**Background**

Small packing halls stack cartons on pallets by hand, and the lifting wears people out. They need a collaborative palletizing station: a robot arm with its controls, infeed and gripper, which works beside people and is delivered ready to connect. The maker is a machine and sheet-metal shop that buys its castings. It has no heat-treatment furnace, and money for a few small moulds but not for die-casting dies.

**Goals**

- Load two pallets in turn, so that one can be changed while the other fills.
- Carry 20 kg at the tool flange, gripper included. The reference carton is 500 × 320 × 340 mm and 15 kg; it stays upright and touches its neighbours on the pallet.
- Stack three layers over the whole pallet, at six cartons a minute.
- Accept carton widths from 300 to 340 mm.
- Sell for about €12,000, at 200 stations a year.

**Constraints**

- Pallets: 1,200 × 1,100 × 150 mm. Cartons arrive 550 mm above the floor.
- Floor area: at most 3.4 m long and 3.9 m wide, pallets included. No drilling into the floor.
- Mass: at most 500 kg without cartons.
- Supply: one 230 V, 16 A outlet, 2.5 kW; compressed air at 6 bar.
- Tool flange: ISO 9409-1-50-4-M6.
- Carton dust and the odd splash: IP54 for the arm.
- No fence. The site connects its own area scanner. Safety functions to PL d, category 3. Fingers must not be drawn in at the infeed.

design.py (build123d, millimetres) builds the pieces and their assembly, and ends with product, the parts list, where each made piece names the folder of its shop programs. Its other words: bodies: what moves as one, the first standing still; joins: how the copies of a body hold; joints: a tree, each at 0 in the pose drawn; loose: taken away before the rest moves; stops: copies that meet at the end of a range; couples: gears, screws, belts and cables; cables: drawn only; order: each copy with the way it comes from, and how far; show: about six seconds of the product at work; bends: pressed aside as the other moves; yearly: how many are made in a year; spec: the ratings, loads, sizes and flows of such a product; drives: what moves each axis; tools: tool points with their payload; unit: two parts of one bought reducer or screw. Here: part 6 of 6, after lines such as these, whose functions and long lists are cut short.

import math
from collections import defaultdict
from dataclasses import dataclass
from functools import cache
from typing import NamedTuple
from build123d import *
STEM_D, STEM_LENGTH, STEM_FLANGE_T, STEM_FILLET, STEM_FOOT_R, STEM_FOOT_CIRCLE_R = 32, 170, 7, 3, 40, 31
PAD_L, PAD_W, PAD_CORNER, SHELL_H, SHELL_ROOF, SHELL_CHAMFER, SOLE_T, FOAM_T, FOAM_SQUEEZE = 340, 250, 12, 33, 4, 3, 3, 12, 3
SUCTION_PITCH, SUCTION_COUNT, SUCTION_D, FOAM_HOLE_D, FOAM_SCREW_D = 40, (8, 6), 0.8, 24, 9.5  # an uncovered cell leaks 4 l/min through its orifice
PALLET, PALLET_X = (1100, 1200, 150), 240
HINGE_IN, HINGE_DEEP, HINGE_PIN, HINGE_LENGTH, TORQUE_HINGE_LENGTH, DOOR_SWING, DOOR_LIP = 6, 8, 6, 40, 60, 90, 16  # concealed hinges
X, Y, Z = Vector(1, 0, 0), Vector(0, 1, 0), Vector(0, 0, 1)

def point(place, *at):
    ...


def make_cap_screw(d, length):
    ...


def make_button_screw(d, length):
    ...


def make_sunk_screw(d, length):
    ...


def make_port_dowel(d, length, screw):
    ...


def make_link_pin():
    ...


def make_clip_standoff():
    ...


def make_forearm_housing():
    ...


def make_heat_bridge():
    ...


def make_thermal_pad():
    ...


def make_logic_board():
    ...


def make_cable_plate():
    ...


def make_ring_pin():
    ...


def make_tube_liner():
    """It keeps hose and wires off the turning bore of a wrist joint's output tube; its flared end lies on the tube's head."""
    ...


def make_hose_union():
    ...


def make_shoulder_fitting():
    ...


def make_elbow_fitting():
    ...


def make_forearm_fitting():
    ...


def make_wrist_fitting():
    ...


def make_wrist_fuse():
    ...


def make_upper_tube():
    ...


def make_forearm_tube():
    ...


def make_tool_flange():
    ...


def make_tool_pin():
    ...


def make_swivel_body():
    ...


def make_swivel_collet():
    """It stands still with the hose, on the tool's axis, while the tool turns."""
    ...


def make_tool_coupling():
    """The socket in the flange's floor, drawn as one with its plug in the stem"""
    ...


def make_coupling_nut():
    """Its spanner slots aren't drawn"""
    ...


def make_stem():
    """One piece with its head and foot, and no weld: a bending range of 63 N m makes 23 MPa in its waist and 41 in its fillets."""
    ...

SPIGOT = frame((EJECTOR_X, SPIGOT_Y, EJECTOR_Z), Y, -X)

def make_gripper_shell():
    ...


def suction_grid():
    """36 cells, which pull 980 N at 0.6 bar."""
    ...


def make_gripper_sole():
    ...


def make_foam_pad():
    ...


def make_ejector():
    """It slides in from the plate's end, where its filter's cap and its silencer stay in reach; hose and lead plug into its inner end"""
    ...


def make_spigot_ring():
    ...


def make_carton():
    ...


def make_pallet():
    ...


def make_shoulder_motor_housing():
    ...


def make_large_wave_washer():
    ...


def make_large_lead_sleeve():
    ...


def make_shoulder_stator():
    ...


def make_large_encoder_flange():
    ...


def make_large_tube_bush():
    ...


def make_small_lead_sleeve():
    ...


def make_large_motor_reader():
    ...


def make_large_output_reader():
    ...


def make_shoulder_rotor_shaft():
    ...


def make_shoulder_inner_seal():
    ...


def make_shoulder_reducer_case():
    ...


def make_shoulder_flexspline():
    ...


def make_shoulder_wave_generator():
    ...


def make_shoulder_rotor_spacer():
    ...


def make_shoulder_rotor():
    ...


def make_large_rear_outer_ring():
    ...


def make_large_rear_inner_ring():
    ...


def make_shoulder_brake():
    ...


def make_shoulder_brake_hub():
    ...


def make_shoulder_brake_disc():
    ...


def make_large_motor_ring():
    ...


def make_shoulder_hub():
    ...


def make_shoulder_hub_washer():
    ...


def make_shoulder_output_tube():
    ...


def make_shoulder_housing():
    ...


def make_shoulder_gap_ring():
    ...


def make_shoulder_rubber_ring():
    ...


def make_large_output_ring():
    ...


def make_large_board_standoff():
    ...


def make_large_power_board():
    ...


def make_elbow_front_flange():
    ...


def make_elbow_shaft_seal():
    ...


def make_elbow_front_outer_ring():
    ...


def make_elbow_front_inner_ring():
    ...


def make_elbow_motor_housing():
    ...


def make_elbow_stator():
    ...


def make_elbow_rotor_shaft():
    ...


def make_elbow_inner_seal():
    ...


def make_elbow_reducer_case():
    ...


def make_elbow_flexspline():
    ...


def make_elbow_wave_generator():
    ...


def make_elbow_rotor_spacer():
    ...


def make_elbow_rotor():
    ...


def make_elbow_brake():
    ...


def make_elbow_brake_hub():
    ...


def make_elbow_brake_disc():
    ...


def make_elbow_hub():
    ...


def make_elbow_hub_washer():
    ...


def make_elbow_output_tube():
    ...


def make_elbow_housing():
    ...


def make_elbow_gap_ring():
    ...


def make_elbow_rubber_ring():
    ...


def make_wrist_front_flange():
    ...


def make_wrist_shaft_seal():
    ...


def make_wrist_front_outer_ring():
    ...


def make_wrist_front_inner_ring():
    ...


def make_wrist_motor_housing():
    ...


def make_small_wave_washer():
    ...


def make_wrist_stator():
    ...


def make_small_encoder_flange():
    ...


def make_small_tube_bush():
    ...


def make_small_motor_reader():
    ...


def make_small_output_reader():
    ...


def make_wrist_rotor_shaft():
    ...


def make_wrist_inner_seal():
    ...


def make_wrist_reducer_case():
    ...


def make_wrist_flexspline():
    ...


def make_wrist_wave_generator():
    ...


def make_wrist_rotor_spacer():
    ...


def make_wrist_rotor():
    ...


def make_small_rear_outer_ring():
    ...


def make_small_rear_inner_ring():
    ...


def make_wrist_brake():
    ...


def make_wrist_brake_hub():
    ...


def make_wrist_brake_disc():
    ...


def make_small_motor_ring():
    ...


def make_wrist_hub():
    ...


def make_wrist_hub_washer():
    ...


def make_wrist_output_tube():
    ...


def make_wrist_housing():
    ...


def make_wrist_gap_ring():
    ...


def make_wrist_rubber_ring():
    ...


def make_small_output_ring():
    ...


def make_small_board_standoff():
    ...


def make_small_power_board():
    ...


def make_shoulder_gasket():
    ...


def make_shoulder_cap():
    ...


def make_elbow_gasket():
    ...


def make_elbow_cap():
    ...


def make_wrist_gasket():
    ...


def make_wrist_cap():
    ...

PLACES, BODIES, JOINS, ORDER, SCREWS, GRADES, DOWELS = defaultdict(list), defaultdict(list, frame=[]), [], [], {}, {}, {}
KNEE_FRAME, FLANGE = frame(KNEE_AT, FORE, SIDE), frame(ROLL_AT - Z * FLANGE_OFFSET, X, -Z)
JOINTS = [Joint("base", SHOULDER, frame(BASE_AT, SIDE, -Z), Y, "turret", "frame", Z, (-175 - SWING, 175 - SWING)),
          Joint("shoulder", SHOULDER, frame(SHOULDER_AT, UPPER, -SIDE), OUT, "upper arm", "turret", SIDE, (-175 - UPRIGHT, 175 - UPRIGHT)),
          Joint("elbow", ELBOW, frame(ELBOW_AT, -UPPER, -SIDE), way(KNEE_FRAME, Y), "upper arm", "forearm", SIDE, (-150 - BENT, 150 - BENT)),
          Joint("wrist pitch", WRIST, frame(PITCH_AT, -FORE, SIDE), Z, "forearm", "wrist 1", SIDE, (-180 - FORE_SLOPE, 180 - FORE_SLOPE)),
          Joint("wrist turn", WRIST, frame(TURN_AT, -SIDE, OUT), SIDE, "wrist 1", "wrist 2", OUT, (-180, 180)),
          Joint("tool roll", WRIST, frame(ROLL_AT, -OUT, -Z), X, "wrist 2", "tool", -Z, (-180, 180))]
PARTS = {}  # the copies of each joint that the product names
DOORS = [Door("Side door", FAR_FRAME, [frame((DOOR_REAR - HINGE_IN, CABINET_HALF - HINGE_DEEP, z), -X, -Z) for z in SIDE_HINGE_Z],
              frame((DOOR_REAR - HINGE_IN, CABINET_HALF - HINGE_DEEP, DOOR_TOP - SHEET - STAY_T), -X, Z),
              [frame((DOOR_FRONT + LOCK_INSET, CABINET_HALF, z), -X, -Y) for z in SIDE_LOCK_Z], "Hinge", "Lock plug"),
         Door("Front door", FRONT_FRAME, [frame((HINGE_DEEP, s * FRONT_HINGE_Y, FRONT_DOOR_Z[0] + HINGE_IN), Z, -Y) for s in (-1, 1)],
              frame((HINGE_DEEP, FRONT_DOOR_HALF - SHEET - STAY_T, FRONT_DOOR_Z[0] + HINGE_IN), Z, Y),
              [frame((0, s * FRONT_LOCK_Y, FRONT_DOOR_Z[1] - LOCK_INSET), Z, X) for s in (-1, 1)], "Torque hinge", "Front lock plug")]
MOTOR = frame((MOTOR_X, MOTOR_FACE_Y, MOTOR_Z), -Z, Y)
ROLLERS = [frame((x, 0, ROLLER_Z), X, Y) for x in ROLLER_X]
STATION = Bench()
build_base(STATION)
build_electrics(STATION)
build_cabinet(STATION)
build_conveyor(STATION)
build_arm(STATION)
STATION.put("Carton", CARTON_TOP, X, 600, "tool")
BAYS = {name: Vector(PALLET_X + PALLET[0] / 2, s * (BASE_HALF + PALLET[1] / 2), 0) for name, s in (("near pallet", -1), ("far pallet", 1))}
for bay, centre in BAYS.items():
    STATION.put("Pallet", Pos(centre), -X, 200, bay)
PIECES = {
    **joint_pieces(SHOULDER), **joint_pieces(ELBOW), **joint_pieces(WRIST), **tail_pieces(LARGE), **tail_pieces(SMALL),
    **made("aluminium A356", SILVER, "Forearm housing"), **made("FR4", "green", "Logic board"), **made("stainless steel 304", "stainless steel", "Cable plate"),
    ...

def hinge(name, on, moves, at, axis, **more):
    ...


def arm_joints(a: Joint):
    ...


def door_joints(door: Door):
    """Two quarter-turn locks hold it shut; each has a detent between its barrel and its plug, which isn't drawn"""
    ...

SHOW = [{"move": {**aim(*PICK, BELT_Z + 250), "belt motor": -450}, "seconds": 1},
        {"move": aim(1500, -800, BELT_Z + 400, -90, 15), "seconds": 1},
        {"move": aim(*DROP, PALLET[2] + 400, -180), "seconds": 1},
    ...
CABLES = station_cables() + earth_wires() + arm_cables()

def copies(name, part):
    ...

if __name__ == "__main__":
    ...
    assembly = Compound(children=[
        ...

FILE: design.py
        *copies("Shoulder motor housing", make_shoulder_motor_housing()),  # Shoulder motor housing
        *copies("Large wave washer", make_large_wave_washer()),  # Large wave washer
        *copies("Large lead sleeve", make_large_lead_sleeve()),  # Large lead sleeve
        *copies("Small lead sleeve", make_small_lead_sleeve()),  # Small lead sleeve
        *copies("Shoulder stator", make_shoulder_stator()),  # Shoulder stator
        *copies("Large encoder flange", make_large_encoder_flange()),  # Large encoder flange
        *copies("Large tube bush", make_large_tube_bush()),  # Large tube bush
        *copies("Large motor reader", make_large_motor_reader()),  # Large motor reader
        *copies("Large output reader", make_large_output_reader()),  # Large output reader
        *copies("Cap screw M2.5x12", make_cap_screw(2.5, 12)),  # Cap screw M2.5x12
        *copies("Shoulder rotor shaft", make_shoulder_rotor_shaft()),  # Shoulder rotor shaft
        *copies("Shoulder inner seal", make_shoulder_inner_seal()),  # Shoulder inner seal
        *copies("Shoulder wave generator", make_shoulder_wave_generator()),  # Shoulder wave generator
        *copies("Cap screw M4x20", make_cap_screw(4, 20)),  # Cap screw M4x20
        *copies("Shoulder rotor spacer", make_shoulder_rotor_spacer()),  # Shoulder rotor spacer
        *copies("Shoulder rotor", make_shoulder_rotor()),  # Shoulder rotor
        *copies("Large rear outer ring", make_large_rear_outer_ring()),  # Large rear outer ring
        *copies("Large rear inner ring", make_large_rear_inner_ring()),  # Large rear inner ring
        *copies("Shoulder reducer case", make_shoulder_reducer_case()),  # Shoulder reducer case
        *copies("Shoulder flexspline", make_shoulder_flexspline()),  # Shoulder flexspline
        *copies("Ring pin", make_ring_pin()),  # Ring pin
        *copies("Shoulder brake hub", make_shoulder_brake_hub()),  # Shoulder brake hub
        *copies("Shoulder brake", make_shoulder_brake()),  # Shoulder brake
        *copies("Shoulder brake disc", make_shoulder_brake_disc()),  # Shoulder brake disc
        *copies("Large motor ring", make_large_motor_ring()),  # Large motor ring
        *copies("Cap screw M4x40", make_cap_screw(4, 40)),  # Cap screw M4x40
        *copies("Shoulder hub", make_shoulder_hub()),  # Shoulder hub
        *copies("Shoulder output tube", make_shoulder_output_tube()),  # Shoulder output tube
        *copies("Shoulder housing", make_shoulder_housing()),  # Shoulder housing
        *copies("Cap screw M6x70", make_cap_screw(6, 70)),  # Cap screw M6x70
        *copies("Shoulder gap ring", make_shoulder_gap_ring()),  # Shoulder gap ring
        *copies("Shoulder rubber ring", make_shoulder_rubber_ring()),  # Shoulder rubber ring
        *copies("Shoulder hub washer", make_shoulder_hub_washer()),  # Shoulder hub washer
        *copies("Cap screw M10x25", make_cap_screw(10, 25)),  # Cap screw M10x25
        *copies("Large output ring", make_large_output_ring()),  # Large output ring
        *copies("Heat bridge", make_heat_bridge()),  # Heat bridge
        *copies("Sunk screw M3x12", make_sunk_screw(3, 12)),  # Sunk screw M3x12
        *copies("Thermal pad", make_thermal_pad()),  # Thermal pad
        *copies("Large board standoff", make_large_board_standoff()),  # Large board standoff
        *copies("Large power board", make_large_power_board()),  # Large power board
        *copies("Logic board", make_logic_board()),  # Logic board
        *copies("Clip standoff", make_clip_standoff()),  # Clip standoff
        *copies("Cable plate", make_cable_plate()),  # Cable plate
        *copies("Button screw M3x5", make_button_screw(3, 5)),  # Button screw M3x5
        *copies("Sunk screw M6x30", make_sunk_screw(6, 30)),  # Sunk screw M6x30
        *copies("Port dowel 12x26", make_port_dowel(12, 26, 6)),  # Port dowel 12x26
        *copies("Sunk screw M6x20", make_sunk_screw(6, 20)),  # Sunk screw M6x20
        *copies("Port dowel 12x18", make_port_dowel(12, 18, 6)),  # Port dowel 12x18
        *copies("Upper tube", make_upper_tube()),  # Upper tube
        *copies("Shoulder fitting", make_shoulder_fitting()),  # Shoulder fitting
        *copies("Elbow fitting", make_elbow_fitting()),  # Elbow fitting
        *copies("Link pin", make_link_pin()),  # Link pin
        *copies("Elbow front flange", make_elbow_front_flange()),  # Elbow front flange
        *copies("Elbow shaft seal", make_elbow_shaft_seal()),  # Elbow shaft seal
        *copies("Elbow front outer ring", make_elbow_front_outer_ring()),  # Elbow front outer ring
        *copies("Elbow front inner ring", make_elbow_front_inner_ring()),  # Elbow front inner ring
        *copies("Elbow motor housing", make_elbow_motor_housing()),  # Elbow motor housing
        *copies("Elbow stator", make_elbow_stator()),  # Elbow stator
        *copies("Elbow rotor shaft", make_elbow_rotor_shaft()),  # Elbow rotor shaft
        *copies("Elbow inner seal", make_elbow_inner_seal()),  # Elbow inner seal
        *copies("Elbow wave generator", make_elbow_wave_generator()),  # Elbow wave generator
        *copies("Cap screw M3x16", make_cap_screw(3, 16)),  # Cap screw M3x16
        *copies("Elbow rotor spacer", make_elbow_rotor_spacer()),  # Elbow rotor spacer
        *copies("Elbow rotor", make_elbow_rotor()),  # Elbow rotor
        *copies("Elbow reducer case", make_elbow_reducer_case()),  # Elbow reducer case
        *copies("Elbow flexspline", make_elbow_flexspline()),  # Elbow flexspline
        *copies("Cap screw M4x16", make_cap_screw(4, 16)),  # Cap screw M4x16
        *copies("Elbow brake hub", make_elbow_brake_hub()),  # Elbow brake hub
        *copies("Elbow brake", make_elbow_brake()),  # Elbow brake
        *copies("Elbow brake disc", make_elbow_brake_disc()),  # Elbow brake disc
        *copies("Cap screw M4x35", make_cap_screw(4, 35)),  # Cap screw M4x35
        *copies("Elbow hub", make_elbow_hub()),  # Elbow hub
        *copies("Elbow output tube", make_elbow_output_tube()),  # Elbow output tube
        *copies("Elbow housing", make_elbow_housing()),  # Elbow housing
        *copies("Cap screw M5x60", make_cap_screw(5, 60)),  # Cap screw M5x60
        *copies("Elbow gap ring", make_elbow_gap_ring()),  # Elbow gap ring
        *copies("Elbow rubber ring", make_elbow_rubber_ring()),  # Elbow rubber ring
        *copies("Elbow hub washer", make_elbow_hub_washer()),  # Elbow hub washer
        *copies("Cap screw M8x20", make_cap_screw(8, 20)),  # Cap screw M8x20
        *copies("Sunk screw M5x16", make_sunk_screw(5, 16)),  # Sunk screw M5x16
        *copies("Port dowel 8x14", make_port_dowel(8, 14, 5)),  # Port dowel 8x14
        *copies("Forearm housing", make_forearm_housing()),  # Forearm housing
        *copies("Forearm tube", make_forearm_tube()),  # Forearm tube
        *copies("Forearm fitting", make_forearm_fitting()),  # Forearm fitting
        *copies("Wrist fitting", make_wrist_fitting()),  # Wrist fitting
        *copies("Wrist front flange", make_wrist_front_flange()),  # Wrist front flange
        *copies("Wrist shaft seal", make_wrist_shaft_seal()),  # Wrist shaft seal
        *copies("Wrist front outer ring", make_wrist_front_outer_ring()),  # Wrist front outer ring
        *copies("Wrist front inner ring", make_wrist_front_inner_ring()),  # Wrist front inner ring
        *copies("Wrist motor housing", make_wrist_motor_housing()),  # Wrist motor housing
        *copies("Small wave washer", make_small_wave_washer()),  # Small wave washer
        *copies("Wrist stator", make_wrist_stator()),  # Wrist stator
        *copies("Small encoder flange", make_small_encoder_flange()),  # Small encoder flange
        *copies("Small tube bush", make_small_tube_bush()),  # Small tube bush
        *copies("Small motor reader", make_small_motor_reader()),  # Small motor reader
        *copies("Small output reader", make_small_output_reader()),  # Small output reader
        *copies("Wrist rotor shaft", make_wrist_rotor_shaft()),  # Wrist rotor shaft
        *copies("Wrist inner seal", make_wrist_inner_seal()),  # Wrist inner seal
        *copies("Wrist wave generator", make_wrist_wave_generator()),  # Wrist wave generator
        *copies("Cap screw M3x12", make_cap_screw(3, 12)),  # Cap screw M3x12
        *copies("Wrist rotor spacer", make_wrist_rotor_spacer()),  # Wrist rotor spacer
        *copies("Wrist rotor", make_wrist_rotor()),  # Wrist rotor
        *copies("Small rear outer ring", make_small_rear_outer_ring()),  # Small rear outer ring
        *copies("Small rear inner ring", make_small_rear_inner_ring()),  # Small rear inner ring
        *copies("Wrist reducer case", make_wrist_reducer_case()),  # Wrist reducer case
        *copies("Wrist flexspline", make_wrist_flexspline()),  # Wrist flexspline
        *copies("Wrist brake hub", make_wrist_brake_hub()),  # Wrist brake hub
        *copies("Wrist brake", make_wrist_brake()),  # Wrist brake
        *copies("Wrist brake disc", make_wrist_brake_disc()),  # Wrist brake disc
        *copies("Small motor ring", make_small_motor_ring()),  # Small motor ring
        *copies("Cap screw M3x30", make_cap_screw(3, 30)),  # Cap screw M3x30
        *copies("Wrist hub", make_wrist_hub()),  # Wrist hub
        *copies("Wrist output tube", make_wrist_output_tube()),  # Wrist output tube
        *copies("Tube liner", make_tube_liner()),  # Tube liner
        *copies("Wrist housing", make_wrist_housing()),  # Wrist housing
        *copies("Cap screw M3x40", make_cap_screw(3, 40)),  # Cap screw M3x40
        *copies("Wrist gap ring", make_wrist_gap_ring()),  # Wrist gap ring
        *copies("Wrist rubber ring", make_wrist_rubber_ring()),  # Wrist rubber ring
        *copies("Wrist hub washer", make_wrist_hub_washer()),  # Wrist hub washer
        *copies("Cap screw M5x12", make_cap_screw(5, 12)),  # Cap screw M5x12
        *copies("Small output ring", make_small_output_ring()),  # Small output ring
        *copies("Small board standoff", make_small_board_standoff()),  # Small board standoff
        *copies("Small power board", make_small_power_board()),  # Small power board
        *copies("Sunk screw M4x12", make_sunk_screw(4, 12)),  # Sunk screw M4x12
        *copies("Port dowel 6x10", make_port_dowel(6, 10, 4)),  # Port dowel 6x10
        *copies("Tool flange", make_tool_flange()),  # Tool flange
        *copies("Tool coupling", make_tool_coupling()),  # Tool coupling
        *copies("Coupling nut", make_coupling_nut()),  # Coupling nut
        *copies("Swivel body", make_swivel_body()),  # Swivel body
        *copies("Swivel collet", make_swivel_collet()),  # Swivel collet
        *copies("Hose union", make_hose_union()),  # Hose union
        *copies("Shoulder gasket", make_shoulder_gasket()),  # Shoulder gasket
        *copies("Shoulder cap", make_shoulder_cap()),  # Shoulder cap
        *copies("Button screw M4x12", make_button_screw(4, 12)),  # Button screw M4x12
        *copies("Elbow gasket", make_elbow_gasket()),  # Elbow gasket
        *copies("Elbow cap", make_elbow_cap()),  # Elbow cap
        *copies("Wrist gasket", make_wrist_gasket()),  # Wrist gasket
        *copies("Wrist cap", make_wrist_cap()),  # Wrist cap
        *copies("Button screw M3x8", make_button_screw(3, 8)),  # Button screw M3x8
        *copies("Wrist fuse", make_wrist_fuse()),  # Wrist fuse
        *copies("Stem", make_stem()),  # Stem
        *copies("Gripper shell", make_gripper_shell()),  # Gripper shell
        *copies("Ejector", make_ejector()),  # Ejector
        *copies("Spigot ring", make_spigot_ring()),  # Spigot ring
        *copies("Button screw M6x16", make_button_screw(6, 16)),  # Button screw M6x16
        *copies("Gripper sole", make_gripper_sole()),  # Gripper sole
        *copies("Foam pad", make_foam_pad()),  # Foam pad
        *copies("Tool pin", make_tool_pin()),  # Tool pin
        *copies("Cap screw M6x20", make_cap_screw(6, 20)),  # Cap screw M6x20
        *copies("Carton", make_carton()),  # Carton
        *copies("Pallet", make_pallet()),  # Pallet
    ])

product = {
    "name": "Collaborative palletizing station",
    "yearly": 200,
    "pieces": PIECES,
    "bodies": dict(BODIES),
    "joins": JOINS,
    "joints": [*[h for a in JOINTS for h in arm_joints(a)], *[h for door in DOORS for h in door_joints(door)], hinge("belt motor", "frame", "belt motor", MOTOR.position, Y),
               *[hinge(n, "frame", n, at.position, Y) for n, at in zip(("idler roller", "drive roller"), ROLLERS)],
               *[{"name": n, "type": "slide", "on": "frame", "moves": n, "at": list(at), "axis": list(-X), "range": [0, PALLET_X + PALLET[0]], "loose": True} for n, at in BAYS.items()]],
    "stops": [{"joint": n, "at": at, "between": [PARTS[n][moving], PARTS[n][fixed]]} for n in ("side door", "front door") for at, moving, fixed in ((0, "leaf", "strike"), (DOOR_SWING, "stay", "panel"))],
    "bends": [[PARTS[n]["seal"], piece] for n in ("side door", "front door") for piece in PARTS[n]["swung"]],
    "couples": [*[{"follows": a.rotor, "drive": a.name, "ratio": a.size.ratio * (1 if a.inverted else -1), "between": [PARTS[a.name]["wave"], PARTS[a.name]["spline"]], "unit": True} for a in JOINTS],
                {"follows": "drive roller", "drive": "belt motor", "between": ["Roller sprocket-1", "Motor sprocket-1"], "belt": "Chain-1"},
                {"follows": "idler roller", "drive": "drive roller", "between": ["Idler roller-1", "Drive roller-1"], "belt": "Belt-1"}],
    "drives": [*[{"joint": a.name, "by": [PARTS[a.name]["stator"], PARTS[a.name]["rotor"]], "rated": a.size.gear[1], "peak": a.size.gear[2], "speed": a.size.gear[3], "brake": True} for a in JOINTS],
               {"joint": "belt motor", "by": ["Gearmotor-1", "Gearmotor shaft-1"], "rated": 11, "peak": 15, "speed": 450}],
    "tools": [{"on": "Tool flange-1", "at": list(FLANGE.position), "payload_kg": 20}],
    "cables": CABLES,
    "order": ORDER + STATION.steps,
    "show": SHOW,
    "spec": {"grams": 445000, "volts": 230, "watts": 2500, "mates": [["Tool flange-1", "PCD 50"]],
             # The flow is the suction from one foam cell, through its orifice, to the ejector; its 0.6 bar is under the air outside
             "flows": [{"of": "air", "bar": 0.6, "bore": SUCTION_D - 0.1, "in": list(point(FLANGE, *suction_grid()[0], STEM_LENGTH + SHELL_H + SOLE_T + FOAM_T / 2)),
                        "out": list(point(FLANGE, SPIGOT.position + Z * STEM_LENGTH))}]},
}
